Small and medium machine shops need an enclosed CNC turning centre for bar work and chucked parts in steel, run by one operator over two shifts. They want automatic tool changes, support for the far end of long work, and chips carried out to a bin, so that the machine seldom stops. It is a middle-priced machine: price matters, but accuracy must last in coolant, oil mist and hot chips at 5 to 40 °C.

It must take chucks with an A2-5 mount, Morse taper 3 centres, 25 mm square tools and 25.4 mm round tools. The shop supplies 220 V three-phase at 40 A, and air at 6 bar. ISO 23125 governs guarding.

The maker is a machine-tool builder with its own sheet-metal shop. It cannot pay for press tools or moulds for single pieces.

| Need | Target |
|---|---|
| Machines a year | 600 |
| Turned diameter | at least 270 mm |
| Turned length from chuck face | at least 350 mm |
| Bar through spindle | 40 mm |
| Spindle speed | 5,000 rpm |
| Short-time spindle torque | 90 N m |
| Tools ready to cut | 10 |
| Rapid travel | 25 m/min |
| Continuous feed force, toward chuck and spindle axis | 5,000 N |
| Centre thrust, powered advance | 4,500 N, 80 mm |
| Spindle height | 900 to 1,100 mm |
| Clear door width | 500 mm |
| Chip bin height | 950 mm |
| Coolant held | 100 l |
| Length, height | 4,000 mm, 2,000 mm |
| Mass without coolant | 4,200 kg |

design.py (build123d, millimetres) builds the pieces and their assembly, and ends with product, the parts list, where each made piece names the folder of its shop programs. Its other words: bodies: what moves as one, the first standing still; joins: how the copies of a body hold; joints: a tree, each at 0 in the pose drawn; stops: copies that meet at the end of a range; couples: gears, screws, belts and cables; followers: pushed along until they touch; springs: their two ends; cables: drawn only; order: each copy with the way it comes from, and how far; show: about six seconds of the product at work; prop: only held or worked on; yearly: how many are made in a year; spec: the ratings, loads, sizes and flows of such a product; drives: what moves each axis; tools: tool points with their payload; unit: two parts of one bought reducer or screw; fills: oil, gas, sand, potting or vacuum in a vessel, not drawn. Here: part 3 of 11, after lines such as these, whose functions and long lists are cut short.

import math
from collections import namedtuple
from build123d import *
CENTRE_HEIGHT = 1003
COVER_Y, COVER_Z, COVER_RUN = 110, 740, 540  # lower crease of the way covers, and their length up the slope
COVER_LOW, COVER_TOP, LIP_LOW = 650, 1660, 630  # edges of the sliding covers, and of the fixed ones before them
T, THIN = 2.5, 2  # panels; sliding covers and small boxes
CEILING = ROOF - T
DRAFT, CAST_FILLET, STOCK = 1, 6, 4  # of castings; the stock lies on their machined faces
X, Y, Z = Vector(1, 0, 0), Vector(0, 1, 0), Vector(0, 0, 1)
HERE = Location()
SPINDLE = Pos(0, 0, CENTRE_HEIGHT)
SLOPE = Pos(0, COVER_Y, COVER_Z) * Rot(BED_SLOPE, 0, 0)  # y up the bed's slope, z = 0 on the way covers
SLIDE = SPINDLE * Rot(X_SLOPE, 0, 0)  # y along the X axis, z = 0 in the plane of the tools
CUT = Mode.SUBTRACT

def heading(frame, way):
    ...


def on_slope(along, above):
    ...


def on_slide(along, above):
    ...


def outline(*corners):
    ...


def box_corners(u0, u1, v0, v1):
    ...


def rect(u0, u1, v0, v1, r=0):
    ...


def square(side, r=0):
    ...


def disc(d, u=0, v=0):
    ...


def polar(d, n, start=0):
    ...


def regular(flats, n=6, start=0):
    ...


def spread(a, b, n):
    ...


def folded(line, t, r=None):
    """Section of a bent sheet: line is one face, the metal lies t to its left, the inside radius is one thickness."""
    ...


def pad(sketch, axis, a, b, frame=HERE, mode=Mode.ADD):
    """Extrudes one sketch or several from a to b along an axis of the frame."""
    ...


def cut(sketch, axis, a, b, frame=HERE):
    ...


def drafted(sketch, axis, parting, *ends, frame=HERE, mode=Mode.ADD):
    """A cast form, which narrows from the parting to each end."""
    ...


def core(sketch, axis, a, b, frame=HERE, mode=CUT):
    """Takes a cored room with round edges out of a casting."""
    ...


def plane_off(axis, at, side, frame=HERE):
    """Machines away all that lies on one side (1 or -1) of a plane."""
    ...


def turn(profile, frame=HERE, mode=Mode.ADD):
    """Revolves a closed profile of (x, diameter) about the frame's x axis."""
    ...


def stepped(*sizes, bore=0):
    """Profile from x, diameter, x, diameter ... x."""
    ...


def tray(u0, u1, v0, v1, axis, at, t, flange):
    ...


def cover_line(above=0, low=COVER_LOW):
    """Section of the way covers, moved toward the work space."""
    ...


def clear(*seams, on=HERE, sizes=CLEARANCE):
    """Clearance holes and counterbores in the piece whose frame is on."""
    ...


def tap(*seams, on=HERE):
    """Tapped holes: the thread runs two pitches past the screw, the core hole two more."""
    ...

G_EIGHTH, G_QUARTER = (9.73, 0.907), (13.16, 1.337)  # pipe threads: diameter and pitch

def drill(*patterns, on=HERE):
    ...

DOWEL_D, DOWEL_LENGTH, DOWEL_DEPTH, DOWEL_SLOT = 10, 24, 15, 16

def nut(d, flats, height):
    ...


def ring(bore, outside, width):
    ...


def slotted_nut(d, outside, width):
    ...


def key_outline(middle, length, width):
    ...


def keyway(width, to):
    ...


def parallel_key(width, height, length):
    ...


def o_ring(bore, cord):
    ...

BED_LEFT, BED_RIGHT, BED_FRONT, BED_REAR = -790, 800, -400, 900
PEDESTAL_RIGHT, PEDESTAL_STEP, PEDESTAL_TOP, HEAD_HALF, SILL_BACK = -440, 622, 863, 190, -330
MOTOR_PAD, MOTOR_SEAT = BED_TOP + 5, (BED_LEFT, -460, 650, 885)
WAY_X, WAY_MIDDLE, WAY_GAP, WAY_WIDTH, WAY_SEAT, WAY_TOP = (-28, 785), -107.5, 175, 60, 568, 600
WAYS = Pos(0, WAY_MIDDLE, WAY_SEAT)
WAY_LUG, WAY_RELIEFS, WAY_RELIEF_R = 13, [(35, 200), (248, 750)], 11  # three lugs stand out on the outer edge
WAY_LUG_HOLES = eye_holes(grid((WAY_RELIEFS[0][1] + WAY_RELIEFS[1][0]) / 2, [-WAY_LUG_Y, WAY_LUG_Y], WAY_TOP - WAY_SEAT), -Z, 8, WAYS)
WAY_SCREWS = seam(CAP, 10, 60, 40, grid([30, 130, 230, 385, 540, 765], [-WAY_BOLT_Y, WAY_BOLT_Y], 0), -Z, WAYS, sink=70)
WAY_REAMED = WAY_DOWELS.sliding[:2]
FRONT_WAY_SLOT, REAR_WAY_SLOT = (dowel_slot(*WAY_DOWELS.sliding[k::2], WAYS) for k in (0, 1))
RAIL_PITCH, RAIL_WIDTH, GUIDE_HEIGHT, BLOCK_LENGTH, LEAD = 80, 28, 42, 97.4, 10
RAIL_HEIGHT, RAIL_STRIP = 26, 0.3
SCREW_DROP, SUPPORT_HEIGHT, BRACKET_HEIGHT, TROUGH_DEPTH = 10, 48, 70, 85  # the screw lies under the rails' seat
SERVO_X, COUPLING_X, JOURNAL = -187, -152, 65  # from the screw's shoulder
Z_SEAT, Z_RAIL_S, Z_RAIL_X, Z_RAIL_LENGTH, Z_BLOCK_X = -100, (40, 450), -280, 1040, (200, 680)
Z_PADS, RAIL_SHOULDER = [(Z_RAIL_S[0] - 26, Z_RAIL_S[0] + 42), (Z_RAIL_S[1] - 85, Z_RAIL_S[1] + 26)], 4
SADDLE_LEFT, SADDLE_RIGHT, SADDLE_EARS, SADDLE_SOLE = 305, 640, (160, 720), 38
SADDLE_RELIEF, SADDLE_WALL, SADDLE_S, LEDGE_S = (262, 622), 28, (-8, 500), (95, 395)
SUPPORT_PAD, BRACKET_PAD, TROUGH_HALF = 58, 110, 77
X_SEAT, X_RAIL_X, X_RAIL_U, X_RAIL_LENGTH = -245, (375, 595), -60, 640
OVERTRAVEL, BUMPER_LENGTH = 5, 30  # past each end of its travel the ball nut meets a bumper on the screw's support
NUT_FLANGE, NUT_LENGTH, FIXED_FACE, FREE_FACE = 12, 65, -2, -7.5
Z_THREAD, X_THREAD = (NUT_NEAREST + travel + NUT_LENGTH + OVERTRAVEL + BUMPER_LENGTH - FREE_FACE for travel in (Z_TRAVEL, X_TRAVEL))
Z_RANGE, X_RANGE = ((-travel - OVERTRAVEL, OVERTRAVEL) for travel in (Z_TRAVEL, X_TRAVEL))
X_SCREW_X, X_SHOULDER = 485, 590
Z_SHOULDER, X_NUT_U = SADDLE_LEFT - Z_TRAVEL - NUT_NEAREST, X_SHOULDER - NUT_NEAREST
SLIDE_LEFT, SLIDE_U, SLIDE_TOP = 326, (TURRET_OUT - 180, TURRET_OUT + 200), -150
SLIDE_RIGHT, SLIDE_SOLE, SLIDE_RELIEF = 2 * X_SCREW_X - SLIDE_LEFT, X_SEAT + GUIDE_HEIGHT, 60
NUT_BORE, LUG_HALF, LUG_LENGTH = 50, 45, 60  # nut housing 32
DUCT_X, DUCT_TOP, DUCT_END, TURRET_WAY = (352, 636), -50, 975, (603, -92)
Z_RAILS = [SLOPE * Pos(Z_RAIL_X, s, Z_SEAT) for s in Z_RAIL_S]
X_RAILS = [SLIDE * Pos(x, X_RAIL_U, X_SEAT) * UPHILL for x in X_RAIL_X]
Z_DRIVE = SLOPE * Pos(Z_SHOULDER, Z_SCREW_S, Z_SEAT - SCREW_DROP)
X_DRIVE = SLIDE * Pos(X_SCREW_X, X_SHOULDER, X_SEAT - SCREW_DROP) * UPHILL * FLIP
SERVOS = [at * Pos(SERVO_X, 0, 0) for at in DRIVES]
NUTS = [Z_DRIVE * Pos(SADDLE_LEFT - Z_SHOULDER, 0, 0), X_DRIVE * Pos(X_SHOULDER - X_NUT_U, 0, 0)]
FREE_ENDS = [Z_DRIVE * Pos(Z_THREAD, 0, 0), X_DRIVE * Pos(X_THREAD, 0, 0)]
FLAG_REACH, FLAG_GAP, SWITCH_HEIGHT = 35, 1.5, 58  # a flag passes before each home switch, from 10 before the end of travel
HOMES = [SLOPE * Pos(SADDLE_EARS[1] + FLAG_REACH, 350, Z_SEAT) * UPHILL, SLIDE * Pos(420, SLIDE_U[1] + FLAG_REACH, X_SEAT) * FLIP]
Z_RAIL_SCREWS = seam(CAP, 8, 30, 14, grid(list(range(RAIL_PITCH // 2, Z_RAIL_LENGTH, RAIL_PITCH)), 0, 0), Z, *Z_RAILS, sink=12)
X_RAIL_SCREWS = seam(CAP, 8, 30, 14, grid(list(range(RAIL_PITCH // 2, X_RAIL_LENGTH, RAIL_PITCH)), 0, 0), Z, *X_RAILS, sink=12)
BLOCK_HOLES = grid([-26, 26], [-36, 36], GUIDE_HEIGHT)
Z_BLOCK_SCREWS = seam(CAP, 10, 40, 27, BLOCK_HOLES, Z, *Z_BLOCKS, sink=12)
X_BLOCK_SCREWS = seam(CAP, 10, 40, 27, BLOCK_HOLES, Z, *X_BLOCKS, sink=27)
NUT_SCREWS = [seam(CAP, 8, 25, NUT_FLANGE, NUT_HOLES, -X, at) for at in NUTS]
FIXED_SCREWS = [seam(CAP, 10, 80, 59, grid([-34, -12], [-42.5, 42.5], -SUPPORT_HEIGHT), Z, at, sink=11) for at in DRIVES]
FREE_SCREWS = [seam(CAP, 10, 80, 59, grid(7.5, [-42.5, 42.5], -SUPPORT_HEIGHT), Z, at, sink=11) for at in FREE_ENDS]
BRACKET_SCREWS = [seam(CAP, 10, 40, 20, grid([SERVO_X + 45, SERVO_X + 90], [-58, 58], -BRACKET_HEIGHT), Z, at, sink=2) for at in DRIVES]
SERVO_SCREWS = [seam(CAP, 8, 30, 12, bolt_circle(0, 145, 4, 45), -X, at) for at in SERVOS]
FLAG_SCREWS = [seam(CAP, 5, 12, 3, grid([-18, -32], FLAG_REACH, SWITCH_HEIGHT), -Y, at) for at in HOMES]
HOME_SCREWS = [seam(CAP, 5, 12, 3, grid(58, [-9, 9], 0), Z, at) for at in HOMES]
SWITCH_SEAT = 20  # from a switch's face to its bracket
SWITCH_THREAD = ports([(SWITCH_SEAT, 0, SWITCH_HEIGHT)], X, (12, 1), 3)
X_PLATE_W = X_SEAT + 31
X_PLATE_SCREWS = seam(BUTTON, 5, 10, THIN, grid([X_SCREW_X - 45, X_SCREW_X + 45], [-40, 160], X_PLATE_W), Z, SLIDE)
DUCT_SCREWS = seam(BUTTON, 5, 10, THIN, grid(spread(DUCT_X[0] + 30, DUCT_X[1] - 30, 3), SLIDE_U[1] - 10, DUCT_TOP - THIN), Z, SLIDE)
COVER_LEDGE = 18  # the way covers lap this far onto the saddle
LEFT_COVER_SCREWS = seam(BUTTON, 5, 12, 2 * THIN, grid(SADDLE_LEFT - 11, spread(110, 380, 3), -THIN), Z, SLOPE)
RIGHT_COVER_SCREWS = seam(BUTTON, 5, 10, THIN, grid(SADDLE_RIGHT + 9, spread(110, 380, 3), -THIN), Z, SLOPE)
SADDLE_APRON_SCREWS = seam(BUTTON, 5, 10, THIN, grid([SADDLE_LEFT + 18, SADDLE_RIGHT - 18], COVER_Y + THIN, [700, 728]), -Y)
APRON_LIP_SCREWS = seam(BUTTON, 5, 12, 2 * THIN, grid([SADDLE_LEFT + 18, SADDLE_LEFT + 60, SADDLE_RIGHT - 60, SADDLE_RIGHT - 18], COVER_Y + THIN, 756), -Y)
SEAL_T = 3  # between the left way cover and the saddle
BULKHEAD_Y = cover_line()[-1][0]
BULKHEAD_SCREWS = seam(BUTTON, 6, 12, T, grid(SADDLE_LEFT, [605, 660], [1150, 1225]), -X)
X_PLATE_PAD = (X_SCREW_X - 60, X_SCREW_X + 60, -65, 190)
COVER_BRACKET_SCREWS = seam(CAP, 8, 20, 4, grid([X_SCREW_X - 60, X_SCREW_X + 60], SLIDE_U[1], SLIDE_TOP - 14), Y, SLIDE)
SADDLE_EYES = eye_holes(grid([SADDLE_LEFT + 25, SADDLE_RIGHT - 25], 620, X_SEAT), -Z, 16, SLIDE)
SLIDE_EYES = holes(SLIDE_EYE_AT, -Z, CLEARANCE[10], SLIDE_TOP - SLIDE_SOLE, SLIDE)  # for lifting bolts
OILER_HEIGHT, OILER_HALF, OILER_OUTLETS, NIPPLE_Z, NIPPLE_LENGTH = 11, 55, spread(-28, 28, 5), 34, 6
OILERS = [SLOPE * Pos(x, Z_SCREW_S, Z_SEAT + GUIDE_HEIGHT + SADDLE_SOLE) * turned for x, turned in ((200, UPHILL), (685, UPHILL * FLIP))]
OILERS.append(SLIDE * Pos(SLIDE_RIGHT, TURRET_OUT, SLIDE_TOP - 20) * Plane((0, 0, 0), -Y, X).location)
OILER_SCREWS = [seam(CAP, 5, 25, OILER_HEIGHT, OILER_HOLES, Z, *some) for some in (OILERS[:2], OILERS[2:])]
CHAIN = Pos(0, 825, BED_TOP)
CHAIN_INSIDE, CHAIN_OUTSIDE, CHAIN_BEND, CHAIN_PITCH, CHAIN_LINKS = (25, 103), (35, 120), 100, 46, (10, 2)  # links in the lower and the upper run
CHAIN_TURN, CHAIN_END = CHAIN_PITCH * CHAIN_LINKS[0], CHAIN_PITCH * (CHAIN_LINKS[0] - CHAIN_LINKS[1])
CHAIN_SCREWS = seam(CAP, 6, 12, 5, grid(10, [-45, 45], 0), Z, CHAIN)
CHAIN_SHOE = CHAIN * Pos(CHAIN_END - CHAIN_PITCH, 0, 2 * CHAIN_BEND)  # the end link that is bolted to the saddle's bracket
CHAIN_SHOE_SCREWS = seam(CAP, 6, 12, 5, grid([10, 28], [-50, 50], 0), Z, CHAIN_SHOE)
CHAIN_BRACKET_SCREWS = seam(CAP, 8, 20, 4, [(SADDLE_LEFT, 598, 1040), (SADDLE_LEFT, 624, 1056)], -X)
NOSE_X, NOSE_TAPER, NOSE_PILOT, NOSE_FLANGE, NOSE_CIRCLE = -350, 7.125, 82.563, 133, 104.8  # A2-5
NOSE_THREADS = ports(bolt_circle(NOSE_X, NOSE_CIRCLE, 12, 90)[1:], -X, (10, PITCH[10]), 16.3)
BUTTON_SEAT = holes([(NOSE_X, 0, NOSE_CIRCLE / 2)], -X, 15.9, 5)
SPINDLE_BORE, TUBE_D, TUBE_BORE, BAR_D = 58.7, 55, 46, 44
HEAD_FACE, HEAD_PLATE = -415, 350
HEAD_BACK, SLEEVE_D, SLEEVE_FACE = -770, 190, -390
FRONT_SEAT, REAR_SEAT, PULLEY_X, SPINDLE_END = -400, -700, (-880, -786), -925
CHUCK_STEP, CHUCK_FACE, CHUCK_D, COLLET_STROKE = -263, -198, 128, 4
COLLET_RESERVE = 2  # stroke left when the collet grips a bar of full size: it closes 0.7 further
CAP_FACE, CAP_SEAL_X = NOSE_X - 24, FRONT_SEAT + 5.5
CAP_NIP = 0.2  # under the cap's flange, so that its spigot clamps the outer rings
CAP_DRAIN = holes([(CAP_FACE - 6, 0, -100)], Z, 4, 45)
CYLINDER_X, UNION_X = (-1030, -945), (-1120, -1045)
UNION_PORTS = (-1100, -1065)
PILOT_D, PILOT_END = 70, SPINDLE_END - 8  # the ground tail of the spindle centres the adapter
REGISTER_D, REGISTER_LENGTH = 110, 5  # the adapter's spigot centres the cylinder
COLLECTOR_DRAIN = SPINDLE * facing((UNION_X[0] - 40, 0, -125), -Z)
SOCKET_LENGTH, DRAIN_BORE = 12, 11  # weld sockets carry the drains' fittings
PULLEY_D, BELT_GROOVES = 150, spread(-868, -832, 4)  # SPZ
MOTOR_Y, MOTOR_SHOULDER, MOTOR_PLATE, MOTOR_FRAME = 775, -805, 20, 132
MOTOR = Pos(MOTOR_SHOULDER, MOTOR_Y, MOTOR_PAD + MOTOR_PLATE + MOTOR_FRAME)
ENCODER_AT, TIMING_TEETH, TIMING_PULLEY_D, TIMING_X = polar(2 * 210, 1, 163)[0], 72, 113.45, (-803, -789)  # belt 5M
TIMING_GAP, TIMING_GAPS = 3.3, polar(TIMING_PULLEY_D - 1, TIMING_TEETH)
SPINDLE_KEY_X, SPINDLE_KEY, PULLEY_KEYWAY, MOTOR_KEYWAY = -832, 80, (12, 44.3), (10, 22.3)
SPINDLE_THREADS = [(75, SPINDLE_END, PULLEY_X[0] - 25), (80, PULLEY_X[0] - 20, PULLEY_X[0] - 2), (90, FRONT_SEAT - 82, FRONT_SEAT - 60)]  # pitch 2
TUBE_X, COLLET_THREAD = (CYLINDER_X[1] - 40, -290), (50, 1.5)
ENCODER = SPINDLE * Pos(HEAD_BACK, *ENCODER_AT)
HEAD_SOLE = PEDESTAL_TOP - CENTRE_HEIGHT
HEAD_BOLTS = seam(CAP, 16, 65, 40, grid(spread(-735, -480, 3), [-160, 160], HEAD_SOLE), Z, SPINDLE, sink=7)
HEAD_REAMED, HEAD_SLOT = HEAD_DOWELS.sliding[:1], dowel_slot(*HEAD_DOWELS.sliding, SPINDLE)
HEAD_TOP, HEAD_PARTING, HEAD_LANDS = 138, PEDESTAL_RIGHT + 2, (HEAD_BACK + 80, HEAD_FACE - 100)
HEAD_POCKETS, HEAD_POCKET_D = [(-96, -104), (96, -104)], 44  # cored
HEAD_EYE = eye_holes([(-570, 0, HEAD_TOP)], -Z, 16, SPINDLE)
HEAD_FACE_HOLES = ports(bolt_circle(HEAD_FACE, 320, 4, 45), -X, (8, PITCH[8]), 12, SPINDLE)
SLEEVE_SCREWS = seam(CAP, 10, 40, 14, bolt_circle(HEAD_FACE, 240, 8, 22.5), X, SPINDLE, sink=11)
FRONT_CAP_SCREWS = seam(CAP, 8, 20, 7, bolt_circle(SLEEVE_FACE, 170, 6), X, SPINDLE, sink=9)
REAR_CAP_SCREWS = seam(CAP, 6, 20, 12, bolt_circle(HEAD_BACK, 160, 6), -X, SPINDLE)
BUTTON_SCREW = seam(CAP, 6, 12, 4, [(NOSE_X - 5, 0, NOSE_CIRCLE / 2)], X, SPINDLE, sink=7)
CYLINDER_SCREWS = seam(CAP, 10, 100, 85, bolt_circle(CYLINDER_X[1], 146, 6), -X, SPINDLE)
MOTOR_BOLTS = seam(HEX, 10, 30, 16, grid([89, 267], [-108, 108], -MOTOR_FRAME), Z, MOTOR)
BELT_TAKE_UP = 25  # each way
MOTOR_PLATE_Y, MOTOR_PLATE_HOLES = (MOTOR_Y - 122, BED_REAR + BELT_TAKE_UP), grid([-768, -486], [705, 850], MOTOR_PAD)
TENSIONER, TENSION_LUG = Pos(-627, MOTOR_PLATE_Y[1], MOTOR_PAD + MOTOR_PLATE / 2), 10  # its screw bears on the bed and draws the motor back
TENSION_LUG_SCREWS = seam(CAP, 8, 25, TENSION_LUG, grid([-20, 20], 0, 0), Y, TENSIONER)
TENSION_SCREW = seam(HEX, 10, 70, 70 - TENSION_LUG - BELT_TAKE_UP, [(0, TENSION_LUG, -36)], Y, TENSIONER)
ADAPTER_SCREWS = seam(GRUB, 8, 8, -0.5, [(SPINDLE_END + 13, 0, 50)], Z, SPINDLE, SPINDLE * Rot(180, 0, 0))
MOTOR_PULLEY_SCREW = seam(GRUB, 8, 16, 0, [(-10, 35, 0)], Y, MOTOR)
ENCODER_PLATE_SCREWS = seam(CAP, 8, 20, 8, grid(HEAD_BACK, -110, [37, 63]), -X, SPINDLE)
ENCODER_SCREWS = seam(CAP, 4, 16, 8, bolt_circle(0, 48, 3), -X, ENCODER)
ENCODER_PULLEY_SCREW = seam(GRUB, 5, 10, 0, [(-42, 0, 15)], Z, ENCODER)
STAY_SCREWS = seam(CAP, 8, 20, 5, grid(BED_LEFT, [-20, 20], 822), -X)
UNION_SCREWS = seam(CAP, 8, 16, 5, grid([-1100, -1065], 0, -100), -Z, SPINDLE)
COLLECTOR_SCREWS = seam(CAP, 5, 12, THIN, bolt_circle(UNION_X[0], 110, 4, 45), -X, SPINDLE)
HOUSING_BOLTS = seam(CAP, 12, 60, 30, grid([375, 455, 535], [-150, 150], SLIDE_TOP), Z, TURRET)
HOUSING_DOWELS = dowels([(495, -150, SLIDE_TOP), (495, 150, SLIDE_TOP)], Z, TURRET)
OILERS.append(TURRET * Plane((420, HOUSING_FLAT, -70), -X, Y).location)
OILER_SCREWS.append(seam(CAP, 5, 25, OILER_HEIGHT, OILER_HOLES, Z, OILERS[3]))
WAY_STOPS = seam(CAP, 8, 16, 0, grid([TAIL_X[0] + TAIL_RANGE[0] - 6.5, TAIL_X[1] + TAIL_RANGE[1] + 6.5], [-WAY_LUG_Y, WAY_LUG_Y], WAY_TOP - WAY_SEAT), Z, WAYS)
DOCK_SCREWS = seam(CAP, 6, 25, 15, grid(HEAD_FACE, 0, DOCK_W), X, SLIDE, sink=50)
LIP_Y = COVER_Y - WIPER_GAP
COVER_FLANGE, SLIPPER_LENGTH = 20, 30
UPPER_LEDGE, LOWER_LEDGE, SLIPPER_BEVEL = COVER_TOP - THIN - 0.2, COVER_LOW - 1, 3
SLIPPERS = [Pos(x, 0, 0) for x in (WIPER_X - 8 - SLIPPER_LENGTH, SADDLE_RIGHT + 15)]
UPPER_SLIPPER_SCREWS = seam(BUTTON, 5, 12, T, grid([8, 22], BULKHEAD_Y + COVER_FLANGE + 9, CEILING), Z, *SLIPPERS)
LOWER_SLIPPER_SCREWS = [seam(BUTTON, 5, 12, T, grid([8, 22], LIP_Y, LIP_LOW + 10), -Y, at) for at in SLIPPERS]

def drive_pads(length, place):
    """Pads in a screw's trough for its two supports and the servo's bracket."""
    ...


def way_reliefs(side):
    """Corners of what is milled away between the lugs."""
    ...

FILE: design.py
def tailstock_way(side, slot):
    inner, outer = side * WAY_GAP / 2, side * (WAY_GAP / 2 + WAY_WIDTH + WAY_LUG)
    with BuildPart() as part:
        pad(rect(*WAY_X, inner, outer), "Z", 0, WAY_TOP - WAY_SEAT)
        cut([outline(*corners) for corners in way_reliefs(side)], "Z", 0, WAY_TOP - WAY_SEAT)
        cut(outline(*slot), "Z", 0, DOWEL_DEPTH)
        drill(WAY_LUG_HOLES, WAY_REAMED, on=WAYS)
        tap(WAY_SCREWS, WAY_STOPS, on=WAYS)
    return part.part


def make_front_way():
    return tailstock_way(-1, FRONT_WAY_SLOT)


def make_rear_way():
    return tailstock_way(1, REAR_WAY_SLOT)


# ---- Guides and feed drives


def rail_section(play=0):
    half, waist = RAIL_WIDTH / 2 + play, 10.25 + play
    side = [(half, 0), (half, 8), (waist, 12), (waist, 16), (half, 20), (half, RAIL_HEIGHT + play)]
    return outline(*side, *[(-y, z) for y, z in side[::-1]])


def rail(length, screws, place):
    with BuildPart() as part:
        pad(rail_section(), "X", 0, length)
        cut(strip_section(), "X", 0, length)
        clear(screws, on=place)
    return part.part


def strip_section():
    half, top = RAIL_WIDTH / 2, RAIL_HEIGHT
    return rect(-half, half, top - 2.5, top) - rect(RAIL_STRIP - half, half - RAIL_STRIP, 0, top - RAIL_STRIP)


def rail_strip(length):
    """It clips over the rail's screws, so that the blocks' seals run on a smooth face."""
    with BuildPart() as part:
        pad(strip_section(), "X", 0, length)
    return part.part


def make_z_rail_strip():
    return rail_strip(Z_RAIL_LENGTH)


def make_x_rail_strip():
    return rail_strip(X_RAIL_LENGTH)


def make_z_rail():
    return rail(Z_RAIL_LENGTH, Z_RAIL_SCREWS, Z_RAILS[0])


def make_x_rail():
    return rail(X_RAIL_LENGTH, X_RAIL_SCREWS, X_RAILS[0])


def make_guide_block():
    with BuildPart() as part:
        pad(rect(-29, 29, 6, GUIDE_HEIGHT - 1), "X", -BLOCK_LENGTH / 2, BLOCK_LENGTH / 2)
        pad(rect(-45, 45, GUIDE_HEIGHT - 16, GUIDE_HEIGHT), "X", -35, 35)
        pad(disc(8, 0, NIPPLE_Z), "X", -BLOCK_LENGTH / 2 - NIPPLE_LENGTH, BLOCK_LENGTH / 2 + NIPPLE_LENGTH)  # oil nipple and plug
        cut(rail_section(0.03), "X", -BLOCK_LENGTH / 2, BLOCK_LENGTH / 2)
        cut([disc(10, x, y) for x, y, _ in BLOCK_HOLES], "Z", GUIDE_HEIGHT - 16, GUIDE_HEIGHT)
    return part.part


def ball_screw(length):
    with BuildPart() as part:
        turn(stepped(-JOURNAL - 30, 20, -JOURNAL, 25, 0, 32, length, 25, length + 20))  # ends for BK25 and BF25
    return part.part


def make_z_ball_screw():
    return ball_screw(Z_THREAD)


def make_x_ball_screw():
    return ball_screw(X_THREAD)


def make_ball_nut():
    with BuildPart() as part:
        turn(stepped(-NUT_FLANGE, 80, 0, NUT_BORE, NUT_LENGTH, bore=32))
        cut([rect(-40, 40, 31, 40), rect(-40, 40, -40, -31)], "X", -NUT_FLANGE, 0)
        clear(NUT_SCREWS[0], on=NUTS[0])
    return part.part


def support_block(a, b, screws, place):
    pad(outline((-53, -SUPPORT_HEIGHT), (53, -SUPPORT_HEIGHT), (53, 22), (32, 22), (32, 32), (-32, 32), (-32, 22), (-53, 22)), "X", a, b)
    clear(screws, on=place)


def make_fixed_support():
    with BuildPart() as part:
        support_block(-44, FIXED_FACE, FIXED_SCREWS[0], Z_DRIVE)
        turn(stepped(-44, 36, -38, 52, -8, 36, FIXED_FACE), mode=CUT)
    return part.part


def make_fixed_support_bearing():
    with BuildPart() as part:
        turn(stepped(-50, 35, -37.97, 51.94, -8.03, 35, 0, bore=25))
    return part.part


def make_screw_lock_nut():
    return slotted_nut(25, 38, 12)


def make_free_support():
    with BuildPart() as part:
        support_block(FREE_FACE, 22.5, FREE_SCREWS[0], FREE_ENDS[0])
        cut(disc(52), "X", FREE_FACE, 22.5)
    return part.part


def make_free_support_bearing():
    return ring(25, 51.94, 15)


def make_bellows_coupling():
    with BuildPart() as part:
        turn(stepped(0, 66, 28, 54, 33, 62, 39, 54, 44, 62, 50, 54, 55, 66, 83, bore=20))
        cut(disc(24), "X", 0, 52)
    return part.part


def servo_bracket_casting():
    sole = -BRACKET_HEIGHT - STOCK
    with BuildPart() as part:
        drafted(outline((-STOCK, sole, 3), (108, sole, 3), (108, 22 - BRACKET_HEIGHT, 4), (23, 22 - BRACKET_HEIGHT, 8), (23, 68, 4), (-STOCK, 68, 3)), "Y", 0, -74, 74)
    return part.part


def make_servo_bracket():
    with BuildPart() as part:
        add(servo_bracket_casting())
        plane_off("X", 0, -1)
        plane_off("Z", -BRACKET_HEIGHT, -1)
        turn(stepped(0, 110, 8, 80, 23), mode=CUT)  # servo 130 input
        clear(BRACKET_SCREWS[0], on=SERVOS[0])
        tap(SERVO_SCREWS[0], on=SERVOS[0])
    return part.part


def servo_case(side, length, spigot, circle, hole, shaft, flange):
    """A servo motor whose flange lies on x = 0, shaft toward +x."""
    with BuildPart() as part:
        pad(square(side, 6), "X", 35 - length, 0)
        cut([square(0.24 * side, 5).moved(Pos(*at)) for at in polar(circle + 0.14 * side, 4, 45)], "X", -length, -flange)
        pad(square(0.7 * side, 0.2 * side), "X", -length, 35 - length)
        pad(disc(spigot), "X", 0, flange / 2)
        pad([disc(0.2 * side, x, 0) for x in (50 - length, 50 - length + 0.3 * side)], "Z", 0, 0.65 * side)  # plugs
        cut([disc(hole, *at) for at in polar(circle, 4, 45)], "X", -flange, 0)
        turn(stepped(-60.05, shaft + 10.1, -19.95, shaft + 0.1, flange), mode=CUT)
    return part.part


def servo_shaft(d, length):
    with BuildPart() as part:
        turn(stepped(-60, d + 10, -20, d, length))
    return part.part


def make_z_servo():
    return servo_case(130, 208, 110, 145, 9, 24, 12)


def make_x_servo():
    return servo_case(130, 236, 110, 145, 9, 24, 12)


def make_axis_servo_shaft():
    return servo_shaft(24, 65)


def make_flange_bumper():
    return ring(36, 50, BUMPER_LENGTH)


def make_end_bumper():
    return ring(36, 62, BUMPER_LENGTH)


def make_home_flag():
    with BuildPart() as part:
        pad(folded([(-FLAG_GAP, -10), (-FLAG_GAP, FLAG_REACH), (-40, FLAG_REACH)], 3), "Z", SWITCH_HEIGHT - 10, SWITCH_HEIGHT + 10)
        clear(FLAG_SCREWS[0], on=HOMES[0])
    return part.part


def make_switch_bracket():
    with BuildPart() as part:
        pad(folded([(SWITCH_SEAT, 74), (SWITCH_SEAT, 0), (70, 0)], 3), "Y", -18, 18)
        drill(SWITCH_THREAD)
        clear(HOME_SCREWS[0], on=HOMES[0])
    return part.part


def make_proximity_switch():
    with BuildPart() as part:
        turn(stepped(0, 12, 40, 10, 48))
    return part.part


def make_switch_nut():
    return nut(12, 17, 4)


# ---- Saddle, cross slide and their covers


def lug_section():
    """What carries a ball nut, seen along the screw."""
    top = GUIDE_HEIGHT + SCREW_DROP + 8
    return outline((-LUG_HALF, top), (-LUG_HALF, -36, 12), (LUG_HALF, -36, 12), (LUG_HALF, top))

def saddle_body():
    """The saddle before it is bored and drilled."""
    sole, face = Z_SEAT + GUIDE_HEIGHT, COVER_Y + THIN
    floor, top, wall = X_SEAT - TROUGH_DEPTH, X_SHOULDER - SERVO_X, SADDLE_WALL
    with BuildPart() as part:
        # the wedge between the bed's slope and the X axis
        pad(outline((face, 686), on_slope(SADDLE_S[0], sole), on_slope(SADDLE_S[1], sole), (*on_slide(top, floor - 30), 10), on_slide(top, floor),
                    (*on_slide(660, floor), 6), on_slide(660, X_SEAT), on_slide(-70, X_SEAT), (face, 768)), "X", SADDLE_LEFT, SADDLE_RIGHT)
        pad(rect(*SADDLE_EARS, *SADDLE_S, 10), "Z", sole, sole + SADDLE_SOLE, SLOPE)
        pad(rect(SADDLE_LEFT - COVER_LEDGE, SADDLE_RIGHT + COVER_LEDGE, *LEDGE_S), "Z", sole + 10, -THIN, SLOPE)
        cut(rect(*SADDLE_RELIEF, -50, 550), "Z", sole, sole + 3, SLOPE)
        # two cores from the sole leave a rib over the Z nut; the upper one reaches under the left rail
        lower = [on_slope(30, sole - 20), on_slope(190, sole - 20), on_slope(190, sole + wall + 3), on_slope(265, sole + wall + 3),
                 on_slide(168, X_SEAT - wall - 2), on_slide(-50, X_SEAT - wall - 2)]
        upper = [on_slope(300, sole - 20), on_slope(465, sole - 20), on_slope(465, sole + 20), on_slide(655, floor - wall), on_slide(180, floor - wall)]
        for corners in (lower, upper):
            core(outline(*[(*p, 17) for p in corners]), "X", SADDLE_LEFT + wall, SADDLE_RIGHT - wall)
        core(rect(SADDLE_LEFT + wall + 8, X_SCREW_X - TROUGH_HALF - 24, 230, 560, 15), "Z", floor - wall - 10, X_SEAT - wall - 2, SLIDE)
        # trough of the X screw, with pads for its supports, its bracket and its cover; the left rail lies against a shoulder
        cut(rect(-200, X_THREAD + 40, -TROUGH_HALF, TROUGH_HALF, 10), "Z", SCREW_DROP - TROUGH_DEPTH, SCREW_DROP + 1, X_DRIVE)
        drive_pads(X_THREAD, X_DRIVE)
        pad(rect(*X_PLATE_PAD), "Z", X_SEAT - 2, X_PLATE_W, SLIDE)
        pad(rect(RAIL_WIDTH / 2, RAIL_WIDTH / 2 + 8, -2, RAIL_SHOULDER), "X", 0, X_RAIL_LENGTH, X_RAILS[0])
        pad(lug_section(), "X", 0, LUG_LENGTH, NUTS[0])
    return part.part


SADDLE_SEAMS = [X_RAIL_SCREWS, NUT_SCREWS[0], FIXED_SCREWS[1], FREE_SCREWS[1], BRACKET_SCREWS[1], FLAG_SCREWS[0], HOME_SCREWS[1], X_PLATE_SCREWS,
                LEFT_COVER_SCREWS, RIGHT_COVER_SCREWS, SADDLE_APRON_SCREWS, APRON_LIP_SCREWS, BULKHEAD_SCREWS, OILER_SCREWS[0], CHAIN_BRACKET_SCREWS]


def make_saddle():
    with BuildPart() as part:
        add(saddle_body())
        cut(disc(NUT_BORE), "X", 0, LUG_LENGTH, NUTS[0])
        clear(Z_BLOCK_SCREWS)
        tap(*SADDLE_SEAMS)
        drill(SADDLE_EYES)
    return part.part


def cross_slide_casting():
    """It is parted at its upper face; between the pads for the guide blocks the underside stays as cast."""
    relief, screw = SLIDE_SOLE + 4, X_SEAT - SCREW_DROP
    with BuildPart() as part:
        drafted(rect(SLIDE_LEFT, SLIDE_RIGHT + STOCK, SLIDE_U[0], SLIDE_U[1] + STOCK, 8), "Z", SLIDE_TOP + STOCK, SLIDE_SOLE - STOCK)
        cut(outline((X_SCREW_X - SLIDE_RELIEF - 8, relief - 8), (X_SCREW_X + SLIDE_RELIEF + 8, relief - 8), (X_SCREW_X + SLIDE_RELIEF, relief, 6),
                    (X_SCREW_X - SLIDE_RELIEF, relief, 6)), "Y", SLIDE_U[0], SLIDE_U[1] + STOCK)
        drafted(rect(X_SCREW_X - LUG_HALF - 7, X_SCREW_X + LUG_HALF + 7, X_NUT_U - 45, X_NUT_U + STOCK, 4), "Z", relief, screw - 36)
    return part.part


def make_cross_slide():
    with BuildPart() as part:
        add(cross_slide_casting())
        for axis, at in (("Z", SLIDE_TOP), ("Y", SLIDE_U[1]), ("X", SLIDE_RIGHT)):
            plane_off(axis, at, 1)
        cut([rect(X_SCREW_X + side * SLIDE_RELIEF, X_SCREW_X + side * 200, 0, 700) for side in (-1, 1)], "Z", SLIDE_SOLE - STOCK, SLIDE_SOLE)
        turn(stepped(-STOCK, 84, 0, NUT_BORE, LUG_LENGTH), SLIDE.inverse() * NUTS[1], CUT)
        clear(X_BLOCK_SCREWS, on=SLIDE)
        tap(NUT_SCREWS[1], HOUSING_BOLTS, COVER_BRACKET_SCREWS, OILER_SCREWS[1], FLAG_SCREWS[1], on=SLIDE)
        drill(HOUSING_DOWELS.tight, SLIDE_EYES, on=SLIDE)
    return part.part


def make_cover_bracket():
    end, top = SLIDE_U[1] + 4, DUCT_TOP - THIN
    with BuildPart() as part:
        pad(folded([(end, SLIDE_TOP - 26), (end, top), (end - 30, top)], 4), "X", DUCT_X[0] + 5, DUCT_X[1] - 5)
        cut(disc(44, *TURRET_WAY), "Y", SLIDE_U[1], end)  # cables and hoses to the turret
        clear(COVER_BRACKET_SCREWS, on=SLIDE)
        tap(DUCT_SCREWS, on=SLIDE)
    return part.part


def make_oil_manifold():
    with BuildPart() as part:
        pad(rect(-OILER_HALF, OILER_HALF, -9, 9), "Z", 0, OILER_HEIGHT)
        pad([regular(8).moved(Pos(x, OILER_HEIGHT / 2)) for x in OILER_OUTLETS], "Y", 9, 24)  # metering valves
        clear(OILER_SCREWS[0], on=OILERS[0])
    return part.part


def chain_band(height):
    low, top, r = CHAIN_OUTSIDE[0] / 2, CHAIN_OUTSIDE[0] / 2 + 2 * CHAIN_BEND, CHAIN_BEND
    outer, inner = ([(0, low - h), (CHAIN_TURN + r + h, low - h, r + h), (CHAIN_TURN + r + h, top + h, r + h), (CHAIN_END, top + h)] for h in (height / 2, -height / 2))
    return outline(*outer, *inner[::-1])


def make_drag_chain():
    (high, wide), (clear_high, clear_wide) = CHAIN_OUTSIDE, CHAIN_INSIDE
    windows = [rect(x + 20, x + CHAIN_PITCH - 2, 0, 3 * CHAIN_BEND) for x in range(0, CHAIN_TURN, CHAIN_PITCH)]
    windows += [rect(0, 20, high / 2, high)]  # the fixed end link is open over its screws
    windows += [rect(CHAIN_BEND - high, CHAIN_BEND + high, -11, 11).moved(Pos(CHAIN_TURN, CHAIN_BEND + high / 2) * Rot(0, 0, a)) for a in spread(-65, 65, 6)]
    with BuildPart() as part:
        pad(chain_band(high), "Y", -wide / 2, wide / 2)
        for opening in (chain_band(clear_high), windows):
            cut(opening, "Y", -clear_wide / 2, clear_wide / 2)
        clear(CHAIN_SCREWS, on=CHAIN)
    return part.part


def make_drag_chain_end():
    """Its cheeks pivot on the last link; the lines are tied to the comb in its floor."""
    (high, wide), floor = CHAIN_OUTSIDE, CHAIN_SHOE_SCREWS.grip
    inner, outer = wide / 2 + 0.25, wide / 2 + 4
    with BuildPart() as part:
        pad(rect(0, CHAIN_PITCH - 8, -outer, outer), "Z", 0, floor)
        for side in (-1, 1):
            pad(outline((0, 0), (CHAIN_PITCH + high, 0, 15), (CHAIN_PITCH + high, high, 15), (0, high)), "Y", side * inner, side * outer)
        cut([rect(0, 14, y - 1.5, y + 1.5) for y in range(-40, 41, 10)], "Z", 0, floor)
        clear(CHAIN_SHOE_SCREWS, on=CHAIN_SHOE)
    return part.part


def make_chain_bracket():
    face, (_, y, top) = SADDLE_LEFT - 4, CHAIN_SHOE.position
    with BuildPart() as part:
        pad(folded([(face, top - 55), (face, top), (CHAIN_END - 6, top)], -4), "Y", 585, y + 62)
        cut(rect(face, CHAIN_END, top - 8, top), "Y", 585, y - 62)
        cut(rect(y - 68, y - 62, top - 14, top, 3), "X", face, SADDLE_LEFT)  # bend relief
        clear(CHAIN_BRACKET_SCREWS)
        tap(CHAIN_SHOE_SCREWS)
    return part.part


def make_x_screw_cover():
    with BuildPart() as part:
        pad(rect(X_SCREW_X - 63, X_SCREW_X + 63, -68, 268, 3), "Z", X_PLATE_W, X_PLATE_W + THIN)
        clear(X_PLATE_SCREWS, on=SLIDE)
    return part.part


def make_x_top_cover():
    a, b = DUCT_X
    with BuildPart() as part:
        pad(folded([(a, X_SEAT + 5), (a, DUCT_TOP), (b, DUCT_TOP), (b, X_SEAT + 5)], -THIN), "Y", SLIDE_U[1] - 21, DUCT_END)
        cut(rect(SLIDE_U[0], SLIDE_U[1] + 1, X_SEAT, SLIDE_TOP + 1), "X", a, b)
        clear(DUCT_SCREWS, on=SLIDE)
    return part.part


def make_saddle_apron():
    with BuildPart() as part:
        pad(rect(SADDLE_LEFT + 0.5, SADDLE_RIGHT - 0.5, COVER_LOW, 768, 2), "Y", COVER_Y, COVER_Y + THIN)
        clear(SADDLE_APRON_SCREWS, APRON_LIP_SCREWS)
    return part.part


def make_apron_lip():
    with BuildPart() as part:
        pad(folded([(COVER_Y, 742), (COVER_Y, 770), (COVER_Y + 12, 782)], THIN), "X", SADDLE_LEFT + 0.5, SADDLE_RIGHT - 0.5)
        clear(APRON_LIP_SCREWS)
    return part.part


def make_saddle_bulkhead():
    edge = SADDLE_LEFT - T
    with BuildPart() as part:
        pad(folded([(edge, BULKHEAD_Y + 100), (edge, BULKHEAD_Y), (SADDLE_RIGHT - 0.5, BULKHEAD_Y)], T), "Z", 1130, COVER_TOP)
        # the saddle, the cross slide and its top cover run through
        cut(outline((edge, 1100), (SADDLE_RIGHT, 1100), (SADDLE_RIGHT, 1515), (DUCT_X[0] - 2, 1515), (DUCT_X[0] - 2, 1262), (SLIDE_LEFT - 4, 1262),
                    (SLIDE_LEFT - 4, 1242), (edge, 1242)), "Y", BULKHEAD_Y - 1, BULKHEAD_Y + 2 * T + 0.5)
        clear(BULKHEAD_SCREWS)
    return part.part


def make_x_wiper():
    with BuildPart() as part:
        pad(rect(*DUCT_X, 1510.5, 1585, 3), "Y", BULKHEAD_Y - 3, BULKHEAD_Y)
    return part.part


def sliding_cover(a, b, screws):
    with BuildPart() as part:
        pad(folded([*cover_line(), (BULKHEAD_Y + COVER_FLANGE, COVER_TOP)], -THIN), "X", a, b)
        clear(screws)
    return part.part


def make_left_way_cover():
    return sliding_cover(SLIPPERS[0].position.X - Z_RANGE[1], SADDLE_LEFT - SEAL_T, LEFT_COVER_SCREWS)


def make_way_cover_strap():
    with BuildPart() as part:
        pad(folded([*cover_line()[:2], on_slope(COVER_RUN - 20, 0)], THIN, 2 * THIN), "X", SADDLE_LEFT - 23, SADDLE_LEFT - SEAL_T)
        clear(LEFT_COVER_SCREWS)
    return part.part


def make_saddle_seal():
    return flat(rect(14, SADDLE_S[1], -THIN, 22, 2), "X", SADDLE_LEFT - SEAL_T, t=SEAL_T)


def make_right_way_cover():
    return sliding_cover(SADDLE_RIGHT, SLIPPERS[1].position.X + SLIPPER_LENGTH - Z_RANGE[0], RIGHT_COVER_SCREWS)


def make_upper_slipper():
    nose, edge, ledge = BULKHEAD_Y + THIN + 0.2, BULKHEAD_Y + COVER_FLANGE + 1, UPPER_LEDGE
    with BuildPart() as part:
        pad(outline((nose, ledge - 16), (edge + 16, ledge - 16), (edge + 16, CEILING), (edge, CEILING), (edge, ledge),
                    (nose + SLIPPER_BEVEL, ledge), (nose, ledge - SLIPPER_BEVEL)), "X", 0, SLIPPER_LENGTH)
        tap(UPPER_SLIPPER_SCREWS, on=SLIPPERS[0])
    return part.part


def make_lower_slipper():
    face, floor, back, top = COVER_Y + THIN + 0.2, LOWER_LEDGE, LIP_Y + 20, COVER_LOW + 25
    with BuildPart() as part:
        pad(outline((LIP_Y, LIP_LOW), (back, LIP_LOW), (back, top), (face, top), (face, floor), (LIP_Y, floor)), "X", 0, SLIPPER_LENGTH)
        tap(LOWER_SLIPPER_SCREWS[0], on=SLIPPERS[0])
    return part.part


# ---- Headstock and spindle


def headstock_casting():
    """It is parted behind its front plate, and ribbed along both sides to shed heat evenly."""
    sole, foot = HEAD_SOLE - 2 * STOCK, HEAD_SOLE + 47
    ribs = [(y, z + dz, 7 if y > 135 else 4) for z in (-45, 5) for y, dz in ((133, -19), (146, -13), (146, 13), (133, 19))]
    side = [(HEAD_HALF, sole, 7), (HEAD_HALF, foot, 8), (133, foot, 6), *ribs, (133, HEAD_TOP, 102)]
    with BuildPart() as part:
        drafted(outline(*side, *[(-y, *rest) for y, *rest in side[::-1]]), "X", HEAD_PARTING, HEAD_BACK - STOCK)
        drafted(square(HEAD_PLATE, 6), "X", HEAD_PARTING, HEAD_FACE + STOCK)
        turn(headstock_core(), mode=CUT)
        for at in HEAD_POCKETS:
            core(disc(HEAD_POCKET_D, *at), "X", HEAD_BACK - 20, HEAD_PARTING)
    return part.part


def headstock_core():
    """Profile of the cored bore, relieved between the sleeve's two lands."""
    land, relief, (a, b) = SLEEVE_D - 2 * STOCK, SLEEVE_D + 20, HEAD_LANDS
    return [(HEAD_BACK - STOCK, 0), (HEAD_BACK - STOCK, land), (a, land), (a + 10, relief, 6), (b - 10, relief, 6), (b, land), (HEAD_FACE + STOCK, land), (HEAD_FACE + STOCK, 0)]


def make_headstock():
    with BuildPart() as part:
        add(headstock_casting())
        plane_off("X", HEAD_BACK, -1)
        plane_off("X", HEAD_FACE, 1)
        cut(rect(HEAD_BACK, HEAD_PARTING, -HEAD_HALF, HEAD_HALF), "Z", HEAD_SOLE - 20, HEAD_SOLE)
        cut(disc(SLEEVE_D), "X", HEAD_BACK, HEAD_FACE)
        cut(outline(*HEAD_SLOT), "Z", HEAD_SOLE, HEAD_SOLE + DOWEL_DEPTH)
        clear(HEAD_BOLTS, on=SPINDLE)
        tap(SLEEVE_SCREWS, ENCODER_PLATE_SCREWS, DOCK_SCREWS, on=SPINDLE)
        drill(HEAD_REAMED, HEAD_EYE, HEAD_FACE_HOLES, on=SPINDLE)
    return part.part


def make_spindle_sleeve():
    with BuildPart() as part:
        turn([(HEAD_BACK, 0), (HEAD_BACK, SLEEVE_D - 3), (HEAD_BACK + 4, SLEEVE_D - 0.03), (HEAD_FACE, SLEEVE_D - 0.03), (HEAD_FACE, 280),
              (SLEEVE_FACE - 3, 280), (SLEEVE_FACE, 274), (SLEEVE_FACE, 0)])
        turn(stepped(HEAD_BACK, 125, REAR_SEAT + 10, 122, FRONT_SEAT - 48, 140, SLEEVE_FACE), mode=CUT)  # the rear pair floats
        clear(SLEEVE_SCREWS, on=SPINDLE)
        tap(FRONT_CAP_SCREWS, REAR_CAP_SCREWS, on=SPINDLE)
    return part.part


def nose_taper(height):
    return [(NOSE_X, NOSE_PILOT), (NOSE_X + height, NOSE_PILOT - 2 * height * math.tan(math.radians(NOSE_TAPER)))]


def threaded(d, a, b):
    """Profile of a thread of pitch 2 from its chamfer at a to the relief behind b."""
    return [(a, d - 3), (a + 1.5, d), (b, d), (b, d - 3), (b + 5, d - 3)]


def make_spindle():
    tail, rear, front = (threaded(*sizes) for sizes in SPINDLE_THREADS)
    seats = [*tail, *rear, *stepped(rear[-1][0], 80, REAR_SEAT, 87, front[0][0])[1:-2], *front,
             *stepped(front[-1][0], 90, FRONT_SEAT, 104, NOSE_X - 22, NOSE_FLANGE, NOSE_X)[1:-1]]
    with BuildPart() as part:
        turn([(PILOT_END, SPINDLE_BORE), (PILOT_END, PILOT_D - 2), (PILOT_END + 1, PILOT_D), (SPINDLE_END, PILOT_D),
              *seats, *nose_taper(13), (NOSE_X + 13, SPINDLE_BORE)])  # A2-5 nose
        drill(NOSE_THREADS, BUTTON_SEAT)
        tap(BUTTON_SCREW, on=SPINDLE)
        cut(key_outline(SPINDLE_KEY_X, SPINDLE_KEY, 12), "Z", 36, 41)
    return part.part


def make_drive_button():
    with BuildPart() as part:
        turn([(0, 6.6), (0, 15.87), (10, 15.87), (11, 14), (11, 11), (4, 11), (4, 6.6)])
    return part.part


def bearing_ring(bore, outside, width, inner):
    step, a, b = (outside - bore) / 4, width / 4, 3 * width / 4
    with BuildPart() as part:
        if inner:
            turn(stepped(0, bore + step, a, outside - 0.6 * step - 0.04, b, bore + step, width, bore=bore))
        else:
            turn(stepped(0, outside, width, bore=outside - step))
            cut(disc(outside - 0.6 * step), "X", a - 0.02, b + 0.02)
    return part.part


def make_front_bearing_inner():
    return bearing_ring(90, 140, 24, True)


def make_front_bearing_outer():
    return bearing_ring(90, 140, 24, False)


def make_rear_bearing_inner():
    return bearing_ring(80, 125, 22, True)


def make_rear_bearing_outer():
    return bearing_ring(80, 125, 22, False)


def make_front_spacer():
    return ring(90.05, 103, 10)


def make_front_lock_nut():
    return slotted_nut(90, 120, 20)


def make_rear_spacer():
    return ring(80.05, 92, REAR_SEAT - 44 - PULLEY_X[1])


def make_rear_lock_nut():
    return slotted_nut(80, 105, 18)


def sealed_spigot(x):
    """Profile of the groove for an O-ring 135 x 3 in a spigot of 140."""
    return [(x - 2, 139.95), (x - 2, 135.2), (x + 2, 135.2), (x + 2, 139.95)]


def make_cap_o_ring():
    return o_ring(135, 3)


def make_front_cap():
    face, back = CAP_FACE, SLEEVE_FACE + CAP_NIP
    with BuildPart() as part:
        turn([(FRONT_SEAT, 128), (FRONT_SEAT, 139), (FRONT_SEAT + 1, 139.95), *sealed_spigot(CAP_SEAL_X), (back, 139.95), (back, 200), (face - 2, 200),
              (face, 196), (face, 104.6), (FRONT_SEAT + 3, 104.6), (FRONT_SEAT + 3, 128)])
        for x in (face - 9, face - 18):  # catch chamber and labyrinth groove
            cut(disc(114), "X", x, x + 6)
        drill(CAP_DRAIN)
        clear(FRONT_CAP_SCREWS, on=SPINDLE)
    return part.part


def make_rear_cap():
    with BuildPart() as part:
        turn(stepped(HEAD_BACK - 12, 180, HEAD_BACK, 124.95, HEAD_BACK + 8, bore=92.6))
        cut(disc(102), "X", HEAD_BACK - 4, HEAD_BACK)  # labyrinth groove
        clear(REAR_CAP_SCREWS, on=SPINDLE)
    return part.part


def vees(depth, origin=0):
    """The SPZ grooves, or the belt's ribs in them, as (x, diameter)."""
    half = 4.85 - depth * math.tan(math.radians(19))
    return [(x - origin + dx, PULLEY_D - 2 * down) for x in BELT_GROOVES for dx, down in ((-4.85, 0), (-half, depth), (half, depth), (4.85, 0))]


def make_spindle_pulley():
    a, b = PULLEY_X[0], TIMING_X[0]
    with BuildPart() as part:
        turn([(a, 80.03), (a, PULLEY_D), *vees(11), (a + 60, PULLEY_D), (a + 60, 100), (b, 100), (b, 80.03)])
        cut(keyway(*PULLEY_KEYWAY), "X", a, b)
    return part.part


def timing_teeth(top, floor):
    """Round gaps for a 5M belt, which end in the flange with the drill's point."""
    tip = floor + math.copysign(0.6, floor - top)
    gap = revolve(outline((top, 0), (top, TIMING_GAP / 2), (floor, TIMING_GAP / 2), (tip, 0)), Axis.X, mode=Mode.PRIVATE).solid()
    add([gap.moved(Pos(0, *at)) for at in TIMING_GAPS], mode=CUT)


def make_timing_pulley():
    a, b = TIMING_X
    with BuildPart() as part:
        turn(stepped(a, TIMING_PULLEY_D, b, 119, PULLEY_X[1], bore=80.03))
        timing_teeth(a, b)
        cut(keyway(*PULLEY_KEYWAY), "X", a, PULLEY_X[1])
    return part.part


def make_spindle_key():
    return parallel_key(12, 8, SPINDLE_KEY)


def make_motor_pulley():
    a = PULLEY_X[0] - MOTOR_SHOULDER
    with BuildPart() as part:
        turn([(a, 38.02), (a, PULLEY_D), *vees(11, MOTOR_SHOULDER), (a + 56, PULLEY_D), (a + 56, 70), (0, 70), (0, 38.02)])
        cut(keyway(*MOTOR_KEYWAY), "X", a, 0)  # keyed hub 38
        tap(MOTOR_PULLEY_SCREW, on=MOTOR)
    return part.part


def belt_frame(wheel):
    """The spindle's frame turned so that y points at another wheel, and the distance to it."""
    reach = wheel.position - SPINDLE.position
    return SPINDLE * Rot(math.degrees(math.atan2(reach.Z, reach.Y)), 0, 0), math.hypot(reach.Y, reach.Z)


def belt(profile, span):
    """A belt with a profile of (x, diameter) round two equal wheels, the second at y = span."""
    section = outline(*[(x, d / 2) for x, d in profile]).moved(Rot(90, 0, 0))
    with BuildPart() as part:
        for end in (HERE, Pos(0, span, 0) * Rot(180, 0, 0)):
            revolve(section.moved(end), Axis(end.position, X), 180)
            extrude(section.moved(end), span, heading(end, Y))
    return part.part


def make_spindle_belt():
    ribs = vees(8)
    return belt([(ribs[0][0], PULLEY_D + 5), *ribs, (ribs[-1][0], PULLEY_D + 5)], belt_frame(MOTOR)[1])


def make_spindle_motor():
    with BuildPart() as part:
        turn([(2, 0), (2, 110), (12, 200), (35, 226), (330, 226), (330, 258), (405, 258, 15), (425, 215), (425, 0)])
        pad([rect(-2.5, 2.5, 105, 129).moved(Rot(0, 0, a)) for a in range(-120, 121, 15)], "X", 110, 245)  # fins
        pad([rect(side * 60, side * 128, -MOTOR_FRAME, 16 - MOTOR_FRAME) for side in (-1, 1)], "X", 65, 291)  # IEC 132M feet
        pad([rect(side * 60, side * 80, -120, -70) for side in (-1, 1)], "X", 65, 291)
        pad(rect(115, 235, -60, 60, 8), "Z", 90, 188)  # terminal box
        turn(stepped(0, 45.1, 29.95, 120.1, 300.05), mode=CUT)
        clear(MOTOR_BOLTS, on=MOTOR)
    return part.part


def make_spindle_motor_shaft():
    with BuildPart() as part:
        turn(stepped(-80, 37.98, 0, 45, 30, 120, 300))
        pad(key_outline(-40, 70, 9.96), "Z", 14, 22)
    return part.part


def make_motor_plate():
    r = 7.25
    with BuildPart() as part:
        pad(rect(BED_LEFT, -464, *MOTOR_PLATE_Y, 10), "Z", MOTOR_PAD, MOTOR_PAD + MOTOR_PLATE)
        cut([rect(x - r, x + r, y - BELT_TAKE_UP - r, y + BELT_TAKE_UP + r, r) for x, y, _ in MOTOR_PLATE_HOLES], "Z", MOTOR_PAD, MOTOR_PAD + MOTOR_PLATE)
        tap(MOTOR_BOLTS, TENSION_LUG_SCREWS)
    return part.part


def make_plate_washer():
    with BuildPart() as part:
        turn(stepped(0, 24, 2.5, bore=13), Rot(0, -90, 0))
    return part.part


def make_tension_lug():
    with BuildPart() as part:
        pad(outline((-35, 14, 4), (-35, -14, 8), (-16, -52, 8), (16, -52, 8), (35, -14, 8), (35, 14, 4)), "Y", 0, TENSION_LUG)
        clear(TENSION_LUG_SCREWS, on=TENSIONER)
        tap(TENSION_SCREW, on=TENSIONER)
    return part.part


def make_tension_nut():
    return nut(10, 16, 8.4)


def make_encoder_plate():
    with BuildPart() as part:
        pad(rect(-38, 104, -36, 36, 8), "X", -8, 0)
        cut(disc(36.2), "X", -8, 0)  # encoder 58 mount
        clear(ENCODER_PLATE_SCREWS, ENCODER_SCREWS, on=ENCODER)
    return part.part


def make_encoder():
    with BuildPart() as part:
        turn(stepped(-10, 36, 0, 58, 46))
        turn(stepped(-10, 10.1, 9.95, 20.1, 30.05), mode=CUT)
        tap(ENCODER_SCREWS, on=ENCODER)
    return part.part


def make_encoder_shaft():
    with BuildPart() as part:
        turn(stepped(-46, 10, 10, 20, 30))
    return part.part


def make_encoder_pulley():
    a, b = (x - HEAD_BACK for x in TIMING_X)
    with BuildPart() as part:
        turn(stepped(-48, 30, a - 3, 119, a, TIMING_PULLEY_D, b, bore=10.02))  # its flange and that on the spindle guide the belt between them
        timing_teeth(b, a)
        tap(ENCODER_PULLEY_SCREW, on=ENCODER)
    return part.part


def make_encoder_belt():
    return belt(box_corners(TIMING_X[0] + 1, TIMING_X[1] - 1, TIMING_PULLEY_D, TIMING_PULLEY_D + 3.4), belt_frame(ENCODER)[1])


# ---- Work holding


def make_cylinder_adapter():
    face = CYLINDER_X[1]
    with BuildPart() as part:
        turn(stepped(face - REGISTER_LENGTH, REGISTER_D - 0.02, face, 170, SPINDLE_END, 100, PULLEY_X[0] - 22, bore=SPINDLE_BORE))
        turn(stepped(PILOT_END, PILOT_D + 0.02, SPINDLE_END - 0.5, 76, SPINDLE_END + 5, 75, PULLEY_X[0]), mode=CUT)  # pilot, and M75 x 2 with its relief
        tap(CYLINDER_SCREWS, ADAPTER_SCREWS, on=SPINDLE)
    return part.part


def make_thread_pad():
    with BuildPart() as part:
        pad(disc(6.5), "Z", 0, 4)
    return part.part


def make_chuck_cylinder():
    a, b = CYLINDER_X
    with BuildPart() as part:
        turn(stepped(UNION_X[0] + 2, 90, UNION_X[0] + 20, 100, UNION_X[1] - 20, 90, a, 170, b, bore=70.1))
        cut(disc(125.1), "X", a + 25 - COLLET_RESERVE, a + 50 + COLLET_STROKE)
        cut(disc(REGISTER_D), "X", b - REGISTER_LENGTH - 0.5, b)
        clear(CYLINDER_SCREWS, on=SPINDLE)
    return part.part


def make_chuck_piston():
    a, b = CYLINDER_X
    with BuildPart() as part:
        turn(stepped(UNION_X[0] - 15, 70, a + 25, 125, a + 50, 70, b - 10, bore=TUBE_BORE))
        cut(disc(TUBE_D), "X", b - 40, b)
    return part.part

def make_rotary_union():
    a, b = UNION_X
    with BuildPart() as part:
        pad([disc(126), rect(-25, 25, -100, 0, 5)], "X", a, b)
        pad([disc(17, x, -80) for x in UNION_PORTS], "Y", -43, -25)  # hose nipples: close and open
        pad(disc(17, UNION_PORTS[0], -80), "Y", 25, 43)  # leak oil
        turn(stepped(a, 90.1, a + 19.95, 100.1, b - 19.95, 90.1, b), mode=CUT)
        tap(UNION_SCREWS, COLLECTOR_SCREWS, on=SPINDLE)
    return part.part


def make_union_stay():
    with BuildPart() as part:
        pad(folded([(BED_LEFT, 800), (BED_LEFT, CENTRE_HEIGHT - 100), (UNION_X[0] + 3, CENTRE_HEIGHT - 100)], 5), "Y", -38, 38)
        clear(STAY_SCREWS, UNION_SCREWS)
    return part.part


def make_coolant_collector():
    with BuildPart() as part:
        tray(-75, 75, -125, 75, "X", UNION_X[0], -THIN, 80)
        cut(disc(76), "X", UNION_X[0] - THIN, UNION_X[0])
        cut(disc(DRAIN_BORE), "X", -THIN, 0, SPINDLE.inverse() * COLLECTOR_DRAIN)
        clear(COLLECTOR_SCREWS, on=SPINDLE)
    return part.part


def make_collector_end():
    with BuildPart() as part:
        pad(rect(-75, 75, -125, 75, 4), "X", UNION_X[0] - 80 - THIN, UNION_X[0] - 80)
        cut(square(100, 10), "X", UNION_X[0] - 90, UNION_X[0])
    return part.part


def make_weld_socket():
    return ring(G_QUARTER[0], 22, SOCKET_LENGTH)


def make_draw_tube():
    a, b = TUBE_X
    with BuildPart() as part:
        turn([(a, TUBE_BORE), *threaded(TUBE_D, a, a + 32), (a + 37, TUBE_D), (b, TUBE_D), (b, TUBE_BORE)])  # M55 x 2 at the rear
        turn(stepped(b - 26, COLLET_THREAD[0] + 0.5, b - 22, COLLET_THREAD[0], b), mode=CUT)  # thread and relief for the collet
    return part.part


def collet_cone(x):
    return (x, 56 + 2 * (x + 240) * math.tan(math.radians(10)))
